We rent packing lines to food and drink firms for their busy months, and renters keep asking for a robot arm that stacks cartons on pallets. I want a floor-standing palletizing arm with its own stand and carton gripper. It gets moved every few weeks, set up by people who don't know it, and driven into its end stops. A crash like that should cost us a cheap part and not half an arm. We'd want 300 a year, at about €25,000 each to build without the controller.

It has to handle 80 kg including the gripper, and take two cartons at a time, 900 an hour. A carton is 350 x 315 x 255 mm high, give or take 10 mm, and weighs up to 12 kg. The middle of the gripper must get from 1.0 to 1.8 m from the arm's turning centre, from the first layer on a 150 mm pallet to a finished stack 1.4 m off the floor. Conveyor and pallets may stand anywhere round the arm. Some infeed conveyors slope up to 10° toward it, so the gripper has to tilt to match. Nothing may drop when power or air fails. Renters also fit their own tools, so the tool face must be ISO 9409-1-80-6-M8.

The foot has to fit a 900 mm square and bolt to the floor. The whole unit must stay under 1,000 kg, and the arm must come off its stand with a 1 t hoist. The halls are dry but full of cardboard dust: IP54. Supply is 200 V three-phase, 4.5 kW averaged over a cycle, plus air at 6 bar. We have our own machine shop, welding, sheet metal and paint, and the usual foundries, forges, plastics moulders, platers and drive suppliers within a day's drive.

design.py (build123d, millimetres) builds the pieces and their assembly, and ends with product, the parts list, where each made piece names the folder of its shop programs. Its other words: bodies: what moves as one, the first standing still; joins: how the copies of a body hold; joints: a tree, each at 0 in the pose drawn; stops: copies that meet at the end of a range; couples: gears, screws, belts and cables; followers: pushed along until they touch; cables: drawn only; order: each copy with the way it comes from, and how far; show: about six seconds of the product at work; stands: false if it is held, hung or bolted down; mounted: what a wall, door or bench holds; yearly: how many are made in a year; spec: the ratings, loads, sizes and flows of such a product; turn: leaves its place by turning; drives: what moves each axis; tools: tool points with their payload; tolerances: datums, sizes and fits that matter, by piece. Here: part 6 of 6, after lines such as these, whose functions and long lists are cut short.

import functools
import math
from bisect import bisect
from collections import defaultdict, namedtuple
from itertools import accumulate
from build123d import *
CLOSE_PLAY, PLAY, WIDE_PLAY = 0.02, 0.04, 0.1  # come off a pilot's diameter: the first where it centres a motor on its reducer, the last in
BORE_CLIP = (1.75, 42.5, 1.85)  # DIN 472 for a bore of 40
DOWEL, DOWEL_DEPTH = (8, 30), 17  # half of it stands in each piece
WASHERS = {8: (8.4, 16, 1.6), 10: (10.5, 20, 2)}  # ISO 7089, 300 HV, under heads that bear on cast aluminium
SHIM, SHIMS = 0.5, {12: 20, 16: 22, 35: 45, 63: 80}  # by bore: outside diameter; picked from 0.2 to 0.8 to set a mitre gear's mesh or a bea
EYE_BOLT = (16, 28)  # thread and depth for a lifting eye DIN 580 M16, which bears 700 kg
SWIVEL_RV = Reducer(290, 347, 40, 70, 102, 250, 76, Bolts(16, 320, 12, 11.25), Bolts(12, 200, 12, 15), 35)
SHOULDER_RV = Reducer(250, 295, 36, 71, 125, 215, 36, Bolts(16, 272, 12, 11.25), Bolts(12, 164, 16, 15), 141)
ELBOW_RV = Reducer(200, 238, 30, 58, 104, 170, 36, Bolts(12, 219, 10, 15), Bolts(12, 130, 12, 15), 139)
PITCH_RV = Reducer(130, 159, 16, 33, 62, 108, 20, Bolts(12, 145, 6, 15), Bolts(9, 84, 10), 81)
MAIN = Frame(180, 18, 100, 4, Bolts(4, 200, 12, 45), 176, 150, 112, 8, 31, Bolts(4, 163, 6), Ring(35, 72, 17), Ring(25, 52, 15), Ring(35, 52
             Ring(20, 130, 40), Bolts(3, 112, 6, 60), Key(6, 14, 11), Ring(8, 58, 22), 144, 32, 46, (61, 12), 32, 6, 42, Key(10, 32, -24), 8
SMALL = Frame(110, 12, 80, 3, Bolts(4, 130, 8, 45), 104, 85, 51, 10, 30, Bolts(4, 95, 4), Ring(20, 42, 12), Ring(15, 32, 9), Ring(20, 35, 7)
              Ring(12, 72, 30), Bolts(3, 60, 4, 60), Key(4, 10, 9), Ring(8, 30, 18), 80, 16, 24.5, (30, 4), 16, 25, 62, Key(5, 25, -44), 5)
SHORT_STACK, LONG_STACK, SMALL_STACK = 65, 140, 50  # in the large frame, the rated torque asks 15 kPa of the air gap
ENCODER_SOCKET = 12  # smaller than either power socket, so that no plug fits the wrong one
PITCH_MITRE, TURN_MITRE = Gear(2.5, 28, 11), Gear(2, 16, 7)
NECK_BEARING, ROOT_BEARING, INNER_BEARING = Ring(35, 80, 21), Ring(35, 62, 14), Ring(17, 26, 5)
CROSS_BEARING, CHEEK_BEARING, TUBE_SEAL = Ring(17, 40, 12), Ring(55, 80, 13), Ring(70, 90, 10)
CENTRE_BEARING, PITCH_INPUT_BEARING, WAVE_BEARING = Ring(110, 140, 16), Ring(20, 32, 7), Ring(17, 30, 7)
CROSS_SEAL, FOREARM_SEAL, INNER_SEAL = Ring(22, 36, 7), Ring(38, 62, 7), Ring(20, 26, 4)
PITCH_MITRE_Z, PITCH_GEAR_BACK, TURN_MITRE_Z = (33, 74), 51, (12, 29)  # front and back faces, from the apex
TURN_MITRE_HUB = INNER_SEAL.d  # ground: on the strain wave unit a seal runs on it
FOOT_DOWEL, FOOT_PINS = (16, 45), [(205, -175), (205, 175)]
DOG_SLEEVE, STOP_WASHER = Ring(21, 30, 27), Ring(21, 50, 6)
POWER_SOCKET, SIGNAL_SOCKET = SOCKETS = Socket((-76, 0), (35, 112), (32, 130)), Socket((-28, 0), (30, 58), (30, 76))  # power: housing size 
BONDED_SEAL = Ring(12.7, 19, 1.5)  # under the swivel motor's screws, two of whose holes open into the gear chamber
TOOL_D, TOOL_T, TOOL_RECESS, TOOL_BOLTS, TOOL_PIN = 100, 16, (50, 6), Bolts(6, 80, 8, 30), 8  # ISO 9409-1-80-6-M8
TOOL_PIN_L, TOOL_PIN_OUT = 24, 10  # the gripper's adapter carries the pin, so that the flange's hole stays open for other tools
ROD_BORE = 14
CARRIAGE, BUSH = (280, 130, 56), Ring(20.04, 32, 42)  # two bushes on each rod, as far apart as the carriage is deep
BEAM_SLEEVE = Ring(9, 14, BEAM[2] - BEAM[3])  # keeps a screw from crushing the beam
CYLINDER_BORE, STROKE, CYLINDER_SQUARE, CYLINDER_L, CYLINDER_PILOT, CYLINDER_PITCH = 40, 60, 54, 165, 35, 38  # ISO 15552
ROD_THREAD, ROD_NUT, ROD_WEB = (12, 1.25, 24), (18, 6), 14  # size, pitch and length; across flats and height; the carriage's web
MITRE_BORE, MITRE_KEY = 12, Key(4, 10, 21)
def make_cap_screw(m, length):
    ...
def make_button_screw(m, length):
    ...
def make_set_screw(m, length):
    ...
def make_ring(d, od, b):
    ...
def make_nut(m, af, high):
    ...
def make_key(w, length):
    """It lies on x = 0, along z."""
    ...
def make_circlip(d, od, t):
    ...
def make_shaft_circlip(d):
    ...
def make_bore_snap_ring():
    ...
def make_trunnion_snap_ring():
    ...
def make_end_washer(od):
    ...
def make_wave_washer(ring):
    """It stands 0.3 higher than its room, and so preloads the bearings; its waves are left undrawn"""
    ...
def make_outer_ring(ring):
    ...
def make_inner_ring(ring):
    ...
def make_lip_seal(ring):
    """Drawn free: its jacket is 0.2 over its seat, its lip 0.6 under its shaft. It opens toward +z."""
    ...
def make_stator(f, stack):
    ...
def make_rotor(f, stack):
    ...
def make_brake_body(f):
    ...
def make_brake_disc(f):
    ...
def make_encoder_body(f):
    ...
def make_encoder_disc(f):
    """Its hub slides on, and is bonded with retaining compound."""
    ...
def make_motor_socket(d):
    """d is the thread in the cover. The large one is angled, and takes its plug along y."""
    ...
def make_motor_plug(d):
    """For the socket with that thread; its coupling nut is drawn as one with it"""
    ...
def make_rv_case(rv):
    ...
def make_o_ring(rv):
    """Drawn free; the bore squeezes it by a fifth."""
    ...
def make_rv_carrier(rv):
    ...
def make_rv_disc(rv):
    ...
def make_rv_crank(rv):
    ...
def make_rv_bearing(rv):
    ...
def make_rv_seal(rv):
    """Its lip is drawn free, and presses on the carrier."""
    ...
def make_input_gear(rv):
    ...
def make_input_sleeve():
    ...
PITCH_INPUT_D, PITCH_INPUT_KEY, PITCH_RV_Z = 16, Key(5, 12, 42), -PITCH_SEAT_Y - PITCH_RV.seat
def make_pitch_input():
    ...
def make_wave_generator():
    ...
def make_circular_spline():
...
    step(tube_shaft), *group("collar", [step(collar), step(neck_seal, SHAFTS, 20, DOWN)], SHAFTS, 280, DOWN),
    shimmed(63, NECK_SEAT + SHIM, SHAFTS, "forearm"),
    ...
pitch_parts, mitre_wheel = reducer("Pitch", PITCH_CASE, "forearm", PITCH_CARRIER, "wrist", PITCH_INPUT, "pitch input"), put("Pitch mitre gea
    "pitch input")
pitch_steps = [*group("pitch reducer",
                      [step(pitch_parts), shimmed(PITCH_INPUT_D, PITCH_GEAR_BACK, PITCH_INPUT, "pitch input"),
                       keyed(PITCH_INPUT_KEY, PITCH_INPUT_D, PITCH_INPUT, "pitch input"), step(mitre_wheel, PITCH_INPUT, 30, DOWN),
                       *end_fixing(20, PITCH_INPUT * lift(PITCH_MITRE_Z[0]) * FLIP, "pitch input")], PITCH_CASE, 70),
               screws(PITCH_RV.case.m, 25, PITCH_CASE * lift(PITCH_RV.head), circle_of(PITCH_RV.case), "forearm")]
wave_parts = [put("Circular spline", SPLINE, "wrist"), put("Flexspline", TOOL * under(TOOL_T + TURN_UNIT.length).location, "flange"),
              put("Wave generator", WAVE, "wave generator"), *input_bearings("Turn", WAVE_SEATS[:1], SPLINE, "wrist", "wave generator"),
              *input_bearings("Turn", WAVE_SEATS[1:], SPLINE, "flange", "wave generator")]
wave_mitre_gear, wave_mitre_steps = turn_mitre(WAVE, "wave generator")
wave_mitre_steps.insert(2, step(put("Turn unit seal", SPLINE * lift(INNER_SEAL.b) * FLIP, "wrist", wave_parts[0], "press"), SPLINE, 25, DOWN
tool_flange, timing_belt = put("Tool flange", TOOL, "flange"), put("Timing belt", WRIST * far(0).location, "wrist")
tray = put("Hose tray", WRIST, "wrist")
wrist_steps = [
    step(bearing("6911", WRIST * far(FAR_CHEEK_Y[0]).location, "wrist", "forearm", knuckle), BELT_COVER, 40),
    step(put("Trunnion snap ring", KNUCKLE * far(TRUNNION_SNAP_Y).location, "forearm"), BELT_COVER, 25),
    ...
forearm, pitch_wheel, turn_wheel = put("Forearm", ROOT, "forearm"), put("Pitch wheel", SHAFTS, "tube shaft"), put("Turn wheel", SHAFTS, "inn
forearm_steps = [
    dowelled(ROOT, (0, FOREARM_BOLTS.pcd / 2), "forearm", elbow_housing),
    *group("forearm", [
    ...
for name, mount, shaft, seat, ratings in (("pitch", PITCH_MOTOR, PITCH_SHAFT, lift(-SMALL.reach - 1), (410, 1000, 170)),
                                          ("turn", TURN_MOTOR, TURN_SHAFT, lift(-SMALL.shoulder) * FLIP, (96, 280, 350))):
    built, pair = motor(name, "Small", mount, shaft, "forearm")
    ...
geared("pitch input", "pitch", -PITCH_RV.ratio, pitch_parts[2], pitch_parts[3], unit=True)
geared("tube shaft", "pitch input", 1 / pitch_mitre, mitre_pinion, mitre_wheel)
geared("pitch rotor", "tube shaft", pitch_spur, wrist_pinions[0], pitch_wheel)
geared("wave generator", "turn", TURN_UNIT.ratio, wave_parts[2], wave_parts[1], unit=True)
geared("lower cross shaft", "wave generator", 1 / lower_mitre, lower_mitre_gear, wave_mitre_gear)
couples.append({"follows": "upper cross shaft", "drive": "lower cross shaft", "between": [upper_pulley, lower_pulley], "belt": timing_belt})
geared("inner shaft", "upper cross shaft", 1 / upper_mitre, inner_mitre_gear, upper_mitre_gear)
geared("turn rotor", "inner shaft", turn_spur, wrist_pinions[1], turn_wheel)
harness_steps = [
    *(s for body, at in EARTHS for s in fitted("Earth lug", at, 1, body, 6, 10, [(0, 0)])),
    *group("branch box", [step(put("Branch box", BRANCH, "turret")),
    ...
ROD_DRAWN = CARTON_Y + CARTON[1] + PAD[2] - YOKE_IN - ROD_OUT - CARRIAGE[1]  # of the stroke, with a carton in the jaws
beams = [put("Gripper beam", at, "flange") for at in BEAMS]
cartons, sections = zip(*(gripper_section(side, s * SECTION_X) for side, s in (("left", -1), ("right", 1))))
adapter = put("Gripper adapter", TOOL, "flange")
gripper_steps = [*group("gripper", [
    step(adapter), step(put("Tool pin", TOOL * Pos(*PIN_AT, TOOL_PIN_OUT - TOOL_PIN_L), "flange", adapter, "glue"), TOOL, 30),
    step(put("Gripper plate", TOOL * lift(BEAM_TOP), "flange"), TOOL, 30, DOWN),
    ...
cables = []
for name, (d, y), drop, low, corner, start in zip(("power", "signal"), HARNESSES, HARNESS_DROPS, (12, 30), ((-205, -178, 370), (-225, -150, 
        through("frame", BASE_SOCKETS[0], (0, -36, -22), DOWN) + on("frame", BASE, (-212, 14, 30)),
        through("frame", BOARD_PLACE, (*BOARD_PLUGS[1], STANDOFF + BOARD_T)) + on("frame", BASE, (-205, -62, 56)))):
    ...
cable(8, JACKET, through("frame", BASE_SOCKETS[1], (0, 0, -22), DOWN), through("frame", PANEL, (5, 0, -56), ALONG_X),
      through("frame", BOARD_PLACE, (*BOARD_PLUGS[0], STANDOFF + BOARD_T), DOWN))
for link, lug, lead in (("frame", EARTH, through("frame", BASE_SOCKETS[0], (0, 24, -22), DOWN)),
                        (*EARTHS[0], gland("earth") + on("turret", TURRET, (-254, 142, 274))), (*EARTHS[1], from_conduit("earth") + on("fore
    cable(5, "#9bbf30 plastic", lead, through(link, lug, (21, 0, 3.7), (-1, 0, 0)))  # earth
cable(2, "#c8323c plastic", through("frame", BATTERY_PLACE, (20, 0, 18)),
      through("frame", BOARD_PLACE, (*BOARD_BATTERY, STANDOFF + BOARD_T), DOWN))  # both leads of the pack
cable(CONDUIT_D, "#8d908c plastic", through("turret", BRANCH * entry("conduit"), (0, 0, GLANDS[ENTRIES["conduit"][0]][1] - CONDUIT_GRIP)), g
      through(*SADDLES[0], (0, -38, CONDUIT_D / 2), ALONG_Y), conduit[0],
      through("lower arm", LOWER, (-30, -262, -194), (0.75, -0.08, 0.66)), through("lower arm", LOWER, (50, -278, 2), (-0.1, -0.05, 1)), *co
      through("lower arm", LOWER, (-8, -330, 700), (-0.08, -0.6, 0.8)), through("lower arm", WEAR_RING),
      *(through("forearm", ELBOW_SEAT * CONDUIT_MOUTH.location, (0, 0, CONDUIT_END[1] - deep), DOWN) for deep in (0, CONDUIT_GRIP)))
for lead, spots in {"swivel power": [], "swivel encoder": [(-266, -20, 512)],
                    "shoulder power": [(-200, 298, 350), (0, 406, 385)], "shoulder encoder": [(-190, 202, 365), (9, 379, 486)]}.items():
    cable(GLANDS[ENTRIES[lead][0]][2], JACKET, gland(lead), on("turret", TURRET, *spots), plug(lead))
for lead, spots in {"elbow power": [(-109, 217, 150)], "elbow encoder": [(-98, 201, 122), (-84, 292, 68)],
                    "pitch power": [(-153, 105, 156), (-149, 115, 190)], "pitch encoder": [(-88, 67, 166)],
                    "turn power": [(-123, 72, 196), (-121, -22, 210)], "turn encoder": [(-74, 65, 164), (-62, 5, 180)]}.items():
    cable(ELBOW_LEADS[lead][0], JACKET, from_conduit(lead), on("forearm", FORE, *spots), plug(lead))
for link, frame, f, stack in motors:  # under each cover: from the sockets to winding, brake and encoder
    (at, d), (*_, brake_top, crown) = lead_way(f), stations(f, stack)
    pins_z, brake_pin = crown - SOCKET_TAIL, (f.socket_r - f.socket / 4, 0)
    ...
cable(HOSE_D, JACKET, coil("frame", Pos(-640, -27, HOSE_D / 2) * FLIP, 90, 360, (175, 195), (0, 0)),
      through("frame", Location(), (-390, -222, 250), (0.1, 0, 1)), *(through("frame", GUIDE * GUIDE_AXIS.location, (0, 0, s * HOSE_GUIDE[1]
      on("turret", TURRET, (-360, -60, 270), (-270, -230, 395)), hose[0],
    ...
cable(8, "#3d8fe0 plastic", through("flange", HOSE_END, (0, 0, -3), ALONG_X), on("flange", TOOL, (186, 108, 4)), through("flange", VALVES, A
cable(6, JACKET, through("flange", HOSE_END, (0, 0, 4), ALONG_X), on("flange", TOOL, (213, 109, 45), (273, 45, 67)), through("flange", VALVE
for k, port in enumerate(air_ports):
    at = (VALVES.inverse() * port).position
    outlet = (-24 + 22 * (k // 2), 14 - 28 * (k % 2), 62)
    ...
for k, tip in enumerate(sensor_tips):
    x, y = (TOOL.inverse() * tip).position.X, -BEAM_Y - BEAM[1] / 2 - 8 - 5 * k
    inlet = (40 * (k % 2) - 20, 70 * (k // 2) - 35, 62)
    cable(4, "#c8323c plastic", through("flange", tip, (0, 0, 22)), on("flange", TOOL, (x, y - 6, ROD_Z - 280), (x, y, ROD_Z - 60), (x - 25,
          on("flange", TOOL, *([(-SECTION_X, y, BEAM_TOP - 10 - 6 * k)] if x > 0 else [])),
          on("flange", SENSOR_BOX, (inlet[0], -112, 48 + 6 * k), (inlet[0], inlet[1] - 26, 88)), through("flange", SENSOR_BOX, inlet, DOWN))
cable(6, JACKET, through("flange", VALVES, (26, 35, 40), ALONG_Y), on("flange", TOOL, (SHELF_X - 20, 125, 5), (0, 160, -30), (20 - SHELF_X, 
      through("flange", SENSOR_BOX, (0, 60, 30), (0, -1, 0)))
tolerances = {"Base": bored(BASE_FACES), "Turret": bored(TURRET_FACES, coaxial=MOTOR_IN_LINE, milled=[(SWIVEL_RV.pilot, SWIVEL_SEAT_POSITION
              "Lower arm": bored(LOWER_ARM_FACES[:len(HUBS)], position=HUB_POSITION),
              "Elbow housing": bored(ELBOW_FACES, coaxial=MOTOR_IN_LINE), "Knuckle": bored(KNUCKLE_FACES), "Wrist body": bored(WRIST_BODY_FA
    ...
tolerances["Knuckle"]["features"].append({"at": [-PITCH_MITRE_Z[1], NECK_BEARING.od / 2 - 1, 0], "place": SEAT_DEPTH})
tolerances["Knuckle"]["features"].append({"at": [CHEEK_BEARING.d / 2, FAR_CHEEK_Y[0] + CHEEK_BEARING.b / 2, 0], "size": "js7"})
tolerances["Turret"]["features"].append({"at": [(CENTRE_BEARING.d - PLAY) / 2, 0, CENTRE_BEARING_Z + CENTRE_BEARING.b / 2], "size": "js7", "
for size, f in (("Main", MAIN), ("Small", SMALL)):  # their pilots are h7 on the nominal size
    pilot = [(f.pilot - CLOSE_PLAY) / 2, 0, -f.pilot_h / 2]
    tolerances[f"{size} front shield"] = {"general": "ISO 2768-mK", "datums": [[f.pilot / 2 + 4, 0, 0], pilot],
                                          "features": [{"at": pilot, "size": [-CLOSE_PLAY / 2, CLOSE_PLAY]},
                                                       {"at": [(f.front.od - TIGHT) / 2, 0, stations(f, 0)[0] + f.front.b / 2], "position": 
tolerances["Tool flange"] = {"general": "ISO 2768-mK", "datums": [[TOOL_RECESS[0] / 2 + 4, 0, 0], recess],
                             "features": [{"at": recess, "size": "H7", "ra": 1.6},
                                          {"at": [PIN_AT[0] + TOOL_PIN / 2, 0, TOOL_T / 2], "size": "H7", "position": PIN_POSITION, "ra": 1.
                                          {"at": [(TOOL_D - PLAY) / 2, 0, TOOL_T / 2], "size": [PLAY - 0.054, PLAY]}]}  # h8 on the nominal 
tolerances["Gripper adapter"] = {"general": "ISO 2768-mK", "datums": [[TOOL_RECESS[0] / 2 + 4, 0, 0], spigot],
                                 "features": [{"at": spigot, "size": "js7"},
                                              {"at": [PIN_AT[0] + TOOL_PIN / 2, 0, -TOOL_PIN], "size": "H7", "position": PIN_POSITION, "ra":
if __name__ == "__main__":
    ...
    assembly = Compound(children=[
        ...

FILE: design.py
        *[place * make_outer_ring(INNER_BEARING) for place in places["Bearing 6803 outer ring"]],  # Bearing 6803 outer ring
        *[place * make_inner_ring(INNER_BEARING) for place in places["Bearing 6803 inner ring"]],  # Bearing 6803 inner ring
        *[place * make_outer_ring(CROSS_BEARING) for place in places["Bearing 6203 outer ring"]],  # Bearing 6203 outer ring
        *[place * make_inner_ring(CROSS_BEARING) for place in places["Bearing 6203 inner ring"]],  # Bearing 6203 inner ring
        *[place * make_outer_ring(CHEEK_BEARING) for place in places["Bearing 6911 outer ring"]],  # Bearing 6911 outer ring
        *[place * make_inner_ring(CHEEK_BEARING) for place in places["Bearing 6911 inner ring"]],  # Bearing 6911 inner ring
        *[place * make_outer_ring(CENTRE_BEARING) for place in places["Bearing 6822 outer ring"]],  # Bearing 6822 outer ring
        *[place * make_inner_ring(CENTRE_BEARING) for place in places["Bearing 6822 inner ring"]],  # Bearing 6822 inner ring
        *[place * make_stator(MAIN, SHORT_STACK) for place in places["Short stator"]],  # Short stator
        *[place * make_rotor(MAIN, SHORT_STACK) for place in places["Short rotor"]],  # Short rotor
        *[place * make_stator(MAIN, LONG_STACK) for place in places["Long stator"]],  # Long stator
        *[place * make_rotor(MAIN, LONG_STACK) for place in places["Long rotor"]],  # Long rotor
        *[place * make_stator(SMALL, SMALL_STACK) for place in places["Small stator"]],  # Small stator
        *[place * make_rotor(SMALL, SMALL_STACK) for place in places["Small rotor"]],  # Small rotor
        *[place * make_brake_body(MAIN) for place in places["Main brake body"]],  # Main brake body
        *[place * make_brake_disc(MAIN) for place in places["Main brake disc"]],  # Main brake disc
        *[place * make_encoder_body(MAIN) for place in places["Main encoder body"]],  # Main encoder body
        *[place * make_encoder_disc(MAIN) for place in places["Main encoder disc"]],  # Main encoder disc
        *[place * make_lip_seal(MAIN.seal) for place in places["Main motor seal"]],  # Main motor seal
        *[place * make_wave_washer(MAIN.rear) for place in places["Main wave washer"]],  # Main wave washer
        *[place * make_brake_body(SMALL) for place in places["Small brake body"]],  # Small brake body
        *[place * make_brake_disc(SMALL) for place in places["Small brake disc"]],  # Small brake disc
        *[place * make_encoder_body(SMALL) for place in places["Small encoder body"]],  # Small encoder body
        *[place * make_encoder_disc(SMALL) for place in places["Small encoder disc"]],  # Small encoder disc
        *[place * make_lip_seal(SMALL.seal) for place in places["Small motor seal"]],  # Small motor seal
        *[place * make_wave_washer(SMALL.rear) for place in places["Small wave washer"]],  # Small wave washer
        *[place * make_motor_socket(MAIN.socket) for place in places["Main motor socket"]],  # Main motor socket
        *[place * make_nut(MAIN.socket, 1.2 * MAIN.socket, 3) for place in places["Main socket nut"]],  # Main socket nut
        *[place * make_motor_socket(SMALL.socket) for place in places["Small motor socket"]],  # Small motor socket
        *[place * make_nut(SMALL.socket, 1.2 * SMALL.socket, 3) for place in places["Small socket nut"]],  # Small socket nut
        *[place * make_motor_socket(ENCODER_SOCKET) for place in places["Encoder socket"]],  # Encoder socket
        *[place * make_nut(ENCODER_SOCKET, 1.2 * ENCODER_SOCKET, 3) for place in places["Encoder socket nut"]],  # Encoder socket nut
        *[place * make_motor_plug(MAIN.socket) for place in places["Main motor plug"]],  # Main motor plug
        *[place * make_motor_plug(SMALL.socket) for place in places["Small motor plug"]],  # Small motor plug
        *[place * make_motor_plug(ENCODER_SOCKET) for place in places["Encoder plug"]],  # Encoder plug
        *[place * make_outer_ring(CENTRE_BEARING) for place in places["Swivel input bearing outer ring"]],  # Swivel input bearing outer ring
        *[place * make_inner_ring(CENTRE_BEARING) for place in places["Swivel input bearing inner ring"]],  # Swivel input bearing inner ring
        *[place * make_rv_case(SWIVEL_RV) for place in places["Swivel reducer case"]],  # Swivel reducer case
        *[place * make_rv_disc(SWIVEL_RV) for place in places["Swivel reducer disc"]],  # Swivel reducer disc
        *[place * make_rv_crank(SWIVEL_RV) for place in places["Swivel reducer crank"]],  # Swivel reducer crank
        *[place * make_rv_bearing(SWIVEL_RV) for place in places["Swivel reducer main bearing"]],  # Swivel reducer main bearing
        *[place * make_rv_carrier(SWIVEL_RV) for place in places["Swivel reducer carrier"]],  # Swivel reducer carrier
        *[place * make_input_sleeve() for place in places["Swivel reducer input"]],  # Swivel reducer input
        *[place * make_rv_seal(SWIVEL_RV) for place in places["Swivel reducer seal"]],  # Swivel reducer seal
        *[place * make_o_ring(SWIVEL_RV) for place in places["Swivel reducer O-ring"]],  # Swivel reducer O-ring
        *[place * make_rv_case(SHOULDER_RV) for place in places["Shoulder reducer case"]],  # Shoulder reducer case
        *[place * make_rv_disc(SHOULDER_RV) for place in places["Shoulder reducer disc"]],  # Shoulder reducer disc
        *[place * make_rv_crank(SHOULDER_RV) for place in places["Shoulder reducer crank"]],  # Shoulder reducer crank
        *[place * make_rv_bearing(SHOULDER_RV) for place in places["Shoulder reducer main bearing"]],  # Shoulder reducer main bearing
        *[place * make_rv_carrier(SHOULDER_RV) for place in places["Shoulder reducer carrier"]],  # Shoulder reducer carrier
        *[place * make_input_gear(SHOULDER_RV) for place in places["Shoulder reducer input"]],  # Shoulder reducer input
        *[place * make_rv_seal(SHOULDER_RV) for place in places["Shoulder reducer seal"]],  # Shoulder reducer seal
        *[place * make_o_ring(SHOULDER_RV) for place in places["Shoulder reducer O-ring"]],  # Shoulder reducer O-ring
        *[place * make_rv_case(ELBOW_RV) for place in places["Elbow reducer case"]],  # Elbow reducer case
        *[place * make_rv_disc(ELBOW_RV) for place in places["Elbow reducer disc"]],  # Elbow reducer disc
        *[place * make_rv_crank(ELBOW_RV) for place in places["Elbow reducer crank"]],  # Elbow reducer crank
        *[place * make_rv_bearing(ELBOW_RV) for place in places["Elbow reducer main bearing"]],  # Elbow reducer main bearing
        *[place * make_rv_carrier(ELBOW_RV) for place in places["Elbow reducer carrier"]],  # Elbow reducer carrier
        *[place * make_input_gear(ELBOW_RV) for place in places["Elbow reducer input"]],  # Elbow reducer input
        *[place * make_rv_seal(ELBOW_RV) for place in places["Elbow reducer seal"]],  # Elbow reducer seal
        *[place * make_o_ring(ELBOW_RV) for place in places["Elbow reducer O-ring"]],  # Elbow reducer O-ring
        *[place * make_outer_ring(PITCH_INPUT_BEARING) for place in places["Pitch input bearing outer ring"]],  # Pitch input bearing outer ring
        *[place * make_inner_ring(PITCH_INPUT_BEARING) for place in places["Pitch input bearing inner ring"]],  # Pitch input bearing inner ring
        *[place * make_rv_case(PITCH_RV) for place in places["Pitch reducer case"]],  # Pitch reducer case
        *[place * make_rv_disc(PITCH_RV) for place in places["Pitch reducer disc"]],  # Pitch reducer disc
        *[place * make_rv_crank(PITCH_RV) for place in places["Pitch reducer crank"]],  # Pitch reducer crank
        *[place * make_rv_bearing(PITCH_RV) for place in places["Pitch reducer main bearing"]],  # Pitch reducer main bearing
        *[place * make_rv_carrier(PITCH_RV) for place in places["Pitch reducer carrier"]],  # Pitch reducer carrier
        *[place * make_pitch_input() for place in places["Pitch reducer input"]],  # Pitch reducer input
        *[place * make_rv_seal(PITCH_RV) for place in places["Pitch reducer seal"]],  # Pitch reducer seal
        *[place * make_o_ring(PITCH_RV) for place in places["Pitch reducer O-ring"]],  # Pitch reducer O-ring
        *[place * make_outer_ring(WAVE_BEARING) for place in places["Turn input bearing outer ring"]],  # Turn input bearing outer ring
        *[place * make_inner_ring(WAVE_BEARING) for place in places["Turn input bearing inner ring"]],  # Turn input bearing inner ring
        *[place * make_circular_spline() for place in places["Circular spline"]],  # Circular spline
        *[place * make_flexspline() for place in places["Flexspline"]],  # Flexspline
        *[place * make_wave_generator() for place in places["Wave generator"]],  # Wave generator
        *[place * make_mitre(PITCH_MITRE, PITCH_MITRE_Z, 35, 48, 6) for place in places["Pitch mitre pinion"]],  # Pitch mitre pinion
        *[place * make_mitre(PITCH_MITRE, (PITCH_MITRE_Z[0], PITCH_GEAR_BACK), PITCH_INPUT_D, 48, 5) for place in places["Pitch mitre gear"]],  # Pitch mitre gear
        *[place * make_mitre(TURN_MITRE, TURN_MITRE_Z, MITRE_BORE, TURN_MITRE_HUB, 4) for place in places["Turn mitre gear"]],  # Turn mitre gear
        *[place * make_timing_pulley() for place in places["Timing pulley"]],  # Timing pulley
        *[place * make_timing_belt() for place in places["Timing belt"]],  # Timing belt
        *[place * make_tensioner_hub() for place in places["Tensioner hub"]],  # Tensioner hub
        *[place * make_tensioner_roller() for place in places["Tensioner roller"]],  # Tensioner roller
        *[place * make_end_washer(15) for place in places["End washer 15"]],  # End washer 15
        *[place * make_end_washer(20) for place in places["End washer 20"]],  # End washer 20
        *[place * make_end_washer(24) for place in places["End washer 24"]],  # End washer 24
        *[place * make_end_washer(40) for place in places["End washer 40"]],  # End washer 40
        *[place * make_shaft_circlip(17) for place in places["Circlip 17"]],  # Circlip 17
        *[place * make_shaft_circlip(35) for place in places["Circlip 35"]],  # Circlip 35
        *[place * make_trunnion_snap_ring() for place in places["Trunnion snap ring"]],  # Trunnion snap ring
        *[place * make_bore_snap_ring() for place in places["Bore snap ring"]],  # Bore snap ring
        *[place * make_ring(*BONDED_SEAL) for place in places["Bonded seal"]],  # Bonded seal
        *[place * make_circlip(34, BORE_CLIP[1], BORE_CLIP[0]) for place in places["Bore circlip"]],  # Bore circlip
        *[place * make_lip_seal(TUBE_SEAL) for place in places["Centre tube seal"]],  # Centre tube seal
        *[place * make_lip_seal(CROSS_SEAL) for place in places["Cross shaft seal"]],  # Cross shaft seal
        *[place * make_lip_seal(FOREARM_SEAL) for place in places["Tube shaft seal"]],  # Tube shaft seal
        *[place * make_lip_seal(INNER_SEAL) for place in places["Inner shaft seal"]],  # Inner shaft seal
        *[place * make_lip_seal(INNER_SEAL) for place in places["Turn unit seal"]],  # Turn unit seal
        *[place * make_ring(12, SHIMS[12], SHIM) for place in places["Shim 12"]],  # Shim 12
        *[place * make_ring(16, SHIMS[16], SHIM) for place in places["Shim 16"]],  # Shim 16
        *[place * make_ring(35, SHIMS[35], SHIM) for place in places["Shim 35"]],  # Shim 35
        *[place * make_ring(63, SHIMS[63], SHIM) for place in places["Shim 63"]],  # Shim 63
        *[place * make_grease_nipple() for place in places["Grease nipple"]],  # Grease nipple
        *[place * make_screw_plug() for place in places["Screw plug"]],  # Screw plug
        *[place * make_ring(*DOG_SLEEVE) for place in places["Dog sleeve"]],  # Dog sleeve
        *[place * make_ring(*STOP_WASHER) for place in places["Stop washer"]],  # Stop washer
        *[place * make_hole_plug(6.6) for place in places["Hole plug"]],  # Hole plug
        *[place * make_hole_plug(EYE_BOLT[0]) for place in places["Eye plug"]],  # Eye plug
        *[place * make_core_plug() for place in places["Core plug"]],  # Core plug
        *[place * make_hole_plug(ROD_BORE) for place in places["Rod plug"]],  # Rod plug
        *[place * make_earth_lug() for place in places["Earth lug"]],  # Earth lug
        *[place * make_harness_grommet() for place in places["Harness grommet"]],  # Harness grommet
        *[place * make_harness_clamp() for place in places["Harness clamp"]],  # Harness clamp
        *[place * make_wear_ring() for place in places["Conduit wear ring"]],  # Conduit wear ring
        *[place * make_saddle() for place in places["Conduit saddle"]],  # Conduit saddle
        *[place * make_hose_clip() for place in places["Hose clip"]],  # Hose clip
        *[place * make_guide_frame() for place in places["Hose guide frame"]],  # Hose guide frame
        *[place * make_guide_roller() for place in places["Hose guide roller"]],  # Hose guide roller
        *[place * make_edge_trim() for place in places["Edge trim"]],  # Edge trim
        *[place * make_hose_post() for place in places["Hose post"]],  # Hose post
        *[place * make_branch_box() for place in places["Branch box"]],  # Branch box
        *[place * make_branch_lid() for place in places["Branch box lid"]],  # Branch box lid
        *[place * make_gland(16) for place in places["Gland M16"]],  # Gland M16
        *[place * make_gland(20) for place in places["Gland M20"]],  # Gland M20
        *[place * make_gland(25) for place in places["Gland M25"]],  # Gland M25
        *[place * make_gland(32) for place in places["Gland M32"]],  # Gland M32
        *[place * make_gland(40) for place in places["Gland M40"]],  # Gland M40
        *[place * make_conduit_end() for place in places["Conduit end"]],  # Conduit end
        *[place * make_base_socket(POWER_SOCKET) for place in places["Base socket"]],  # Base socket
        *[place * make_base_socket(SIGNAL_SOCKET) for place in places["Base signal socket"]],  # Base signal socket
        *[place * make_battery() for place in places["Encoder battery"]],  # Encoder battery
        *[place * make_standoff() for place in places["Board standoff"]],  # Board standoff
        *[place * make_cylinder_body() for place in places["Cylinder body"]],  # Cylinder body
        *[place * make_cylinder_rod() for place in places["Cylinder rod"]],  # Cylinder rod
        *[place * make_coupler_socket() for place in places["Coupler socket"]],  # Coupler socket
        *[place * make_coupler_body() for place in places["Coupler body"]],  # Coupler body
        *[place * make_air_fitting() for place in places["Air fitting"]],  # Air fitting
        *[place * make_ring(*BUSH) for place in places["Ball bush"]],  # Ball bush
        *[place * make_ring(*BEAM_SLEEVE) for place in places["Beam sleeve"]],  # Beam sleeve
        *[place * make_carton_sensor() for place in places["Carton sensor"]],  # Carton sensor
        *[place * make_valve_terminal() for place in places["Valve terminal"]],  # Valve terminal
        *[place * make_sensor_box() for place in places["Sensor box"]],  # Sensor box
        *[place * make_tube_plug() for place in places["Tube plug"]],  # Tube plug
        *[place * make_carton() for place in places["Carton"]],  # Carton
        *[place * make_nut(ROD_THREAD[0], *ROD_NUT) for place in places["Rod nut, thread lock"]],  # Rod nut, thread lock
        *[place * make_set_screw(8, 20) for place in places["Rod set screw, thread lock"]],  # Rod set screw, thread lock
        *[place * make_ring(0, *DOWEL) for place in places["Dowel"]],  # Dowel
        *[place * make_ring(0, *FOOT_DOWEL) for place in places["Foot dowel"]],  # Foot dowel
        *[place * make_ring(0, TOOL_PIN - CLOSE_PLAY, TOOL_PIN_L) for place in places["Tool pin"]],  # Tool pin
        *[place * make_ring(*WASHERS[8]) for place in places["Washer M8"]],  # Washer M8
        *[place * make_ring(*WASHERS[10]) for place in places["Washer M10"]],  # Washer M10
        *[place * make_key(6, 14) for place in places["Key 6x14"]],  # Key 6x14
        *[place * make_cap_screw(6, 50) for place in places["Cap screw M6x50"]],  # Cap screw M6x50
        *[place * make_cap_screw(3, 8) for place in places["Cap screw M3x8"]],  # Cap screw M3x8
        *[place * make_cap_screw(6, 110) for place in places["Cap screw M6x110"]],  # Cap screw M6x110
        *[place * make_key(10, 32) for place in places["Key 10x32"]],  # Key 10x32
        *[place * make_cap_screw(6, 20) for place in places["Cap screw M6x20"]],  # Cap screw M6x20
        *[place * make_cap_screw(12, 50) for place in places["Cap screw M12x50"]],  # Cap screw M12x50
        *[place * make_cap_screw(12, 40) for place in places["Cap screw M12x40"]],  # Cap screw M12x40
        *[place * make_button_screw(6, 16) for place in places["Button screw M6x16"]],  # Button screw M6x16
        *[place * make_cap_screw(20, 50) for place in places["Cap screw M20x50, thread lock"]],  # Cap screw M20x50, thread lock
        *[place * make_cap_screw(20, 55) for place in places["Cap screw M20x55"]],  # Cap screw M20x55
        *[place * make_cap_screw(8, 20) for place in places["Cap screw M8x20, thread lock"]],  # Cap screw M8x20, thread lock
        *[place * make_cap_screw(12, 35) for place in places["Cap screw M12x35"]],  # Cap screw M12x35
        *[place * make_button_screw(6, 10) for place in places["Button screw M6x10, thread lock"]],  # Button screw M6x10, thread lock
        *[place * make_button_screw(6, 12) for place in places["Button screw M6x12, thread lock"]],  # Button screw M6x12, thread lock
        *[place * make_button_screw(4, 8) for place in places["Button screw M4x8, thread lock"]],  # Button screw M4x8, thread lock
        *[place * make_button_screw(3, 6) for place in places["Button screw M3x6, thread lock"]],  # Button screw M3x6, thread lock
        *[place * make_button_screw(4, 10) for place in places["Button screw M4x10, thread lock"]],  # Button screw M4x10, thread lock
        *[place * make_cap_screw(6, 190) for place in places["Cap screw M6x190"]],  # Cap screw M6x190
        *[place * make_cap_screw(8, 100) for place in places["Cap screw M8x100"]],  # Cap screw M8x100
        *[place * make_cap_screw(12, 55) for place in places["Cap screw M12x55"]],  # Cap screw M12x55
        *[place * make_cap_screw(8, 16) for place in places["Cap screw M8x16, thread lock"]],  # Cap screw M8x16, thread lock
        *[place * make_cap_screw(16, 55) for place in places["Cap screw M16x55"]],  # Cap screw M16x55
        *[place * make_button_screw(5, 12) for place in places["Button screw M5x12, thread lock"]],  # Button screw M5x12, thread lock
        *[place * make_cap_screw(8, 80) for place in places["Cap screw M8x80"]],  # Cap screw M8x80
        *[place * make_cap_screw(10, 50) for place in places["Cap screw M10x50"]],  # Cap screw M10x50
        *[place * make_key(4, 10) for place in places["Key 4x10"]],  # Key 4x10
        *[place * make_cap_screw(5, 12) for place in places["Cap screw M5x12, thread lock"]],  # Cap screw M5x12, thread lock
        *[place * make_key(5, 12) for place in places["Key 5x12"]],  # Key 5x12
        *[place * make_key(6, 25) for place in places["Key 6x25"]],  # Key 6x25
        *[place * make_cap_screw(6, 25) for place in places["Cap screw M6x25"]],  # Cap screw M6x25
        *[place * make_cap_screw(5, 30) for place in places["Cap screw M5x30"]],  # Cap screw M5x30
        *[place * make_button_screw(6, 25) for place in places["Button screw M6x25"]],  # Button screw M6x25
        *[place * make_button_screw(6, 20) for place in places["Button screw M6x20"]],  # Button screw M6x20
        *[place * make_button_screw(5, 16) for place in places["Button screw M5x16"]],  # Button screw M5x16
        *[place * make_cap_screw(10, 25) for place in places["Cap screw M10x25, thread lock"]],  # Cap screw M10x25, thread lock
        *[place * make_cap_screw(8, 35) for place in places["Cap screw M8x35"]],  # Cap screw M8x35
        *[place * make_key(6, 20) for place in places["Key 6x20"]],  # Key 6x20
        *[place * make_cap_screw(4, 30) for place in places["Cap screw M4x30"]],  # Cap screw M4x30
        *[place * make_cap_screw(4, 100) for place in places["Cap screw M4x100"]],  # Cap screw M4x100
        *[place * make_key(5, 25) for place in places["Key 5x25"]],  # Key 5x25
        *[place * make_cap_screw(8, 25) for place in places["Cap screw M8x25"]],  # Cap screw M8x25
        *[place * make_button_screw(5, 8) for place in places["Button screw M5x8, thread lock"]],  # Button screw M5x8, thread lock
        *[place * make_cap_screw(8, 30) for place in places["Cap screw M8x30"]],  # Cap screw M8x30
        *[place * make_cap_screw(6, 30) for place in places["Cap screw M6x30"]],  # Cap screw M6x30
        *[place * make_cap_screw(10, 35) for place in places["Cap screw M10x35"]],  # Cap screw M10x35
        *[place * make_cap_screw(8, 90) for place in places["Cap screw M8x90"]],  # Cap screw M8x90
        *[place * make_button_screw(5, 10) for place in places["Button screw M5x10, thread lock"]],  # Button screw M5x10, thread lock
    ])

product = {
    "name": "Five-axis palletizing robot arm with carton gripper",
    "yearly": 300,
    "pieces": pieces,
    "bodies": dict(bodies),
    "joins": joins,
    "joints": joints,
    "stops": stops,
    "followers": followers,
    "couples": couples,
    "drives": drives,
    "cables": cables,
    "tolerances": tolerances,
    "tools": [{"on": tool_flange, "at": list(point(TOOL)), "payload_kg": 80}],
    "order": [*pedestal_steps, *swivel_steps, *panel_steps, *shoulder_steps, *elbow_steps, *forearm_steps, *harness_steps, *gripper_steps],
    "show": [{"move": {"shoulder": -8, "elbow": -14, "pitch": 22}, "seconds": 0.8},
             {"move": {"swivel": -140, "turn": 90}, "seconds": 1.6},
             {"move": {"shoulder": 38, "elbow": -2, "pitch": -36}, "seconds": 1.1},
             {"move": {"left jaw": STROKE - ROD_DRAWN, "right jaw": STROKE - ROD_DRAWN}, "seconds": 0.4},
             {"move": {"left jaw": 0, "right jaw": 0}, "seconds": 0.3},
             {"move": {"shoulder": -8, "elbow": -14, "pitch": 22}, "seconds": 0.9},
             {"move": {"swivel": 0, "turn": 0, "shoulder": 0, "elbow": 0, "pitch": 0}, "seconds": 1.6}],
    "stands": False,
    "mounted": [foot],
    "spec": {"grams": 900000, "volts": 200, "watts": 4500, "ip": 54, "mates": [[tool_flange, "PCD 80"]]},
}
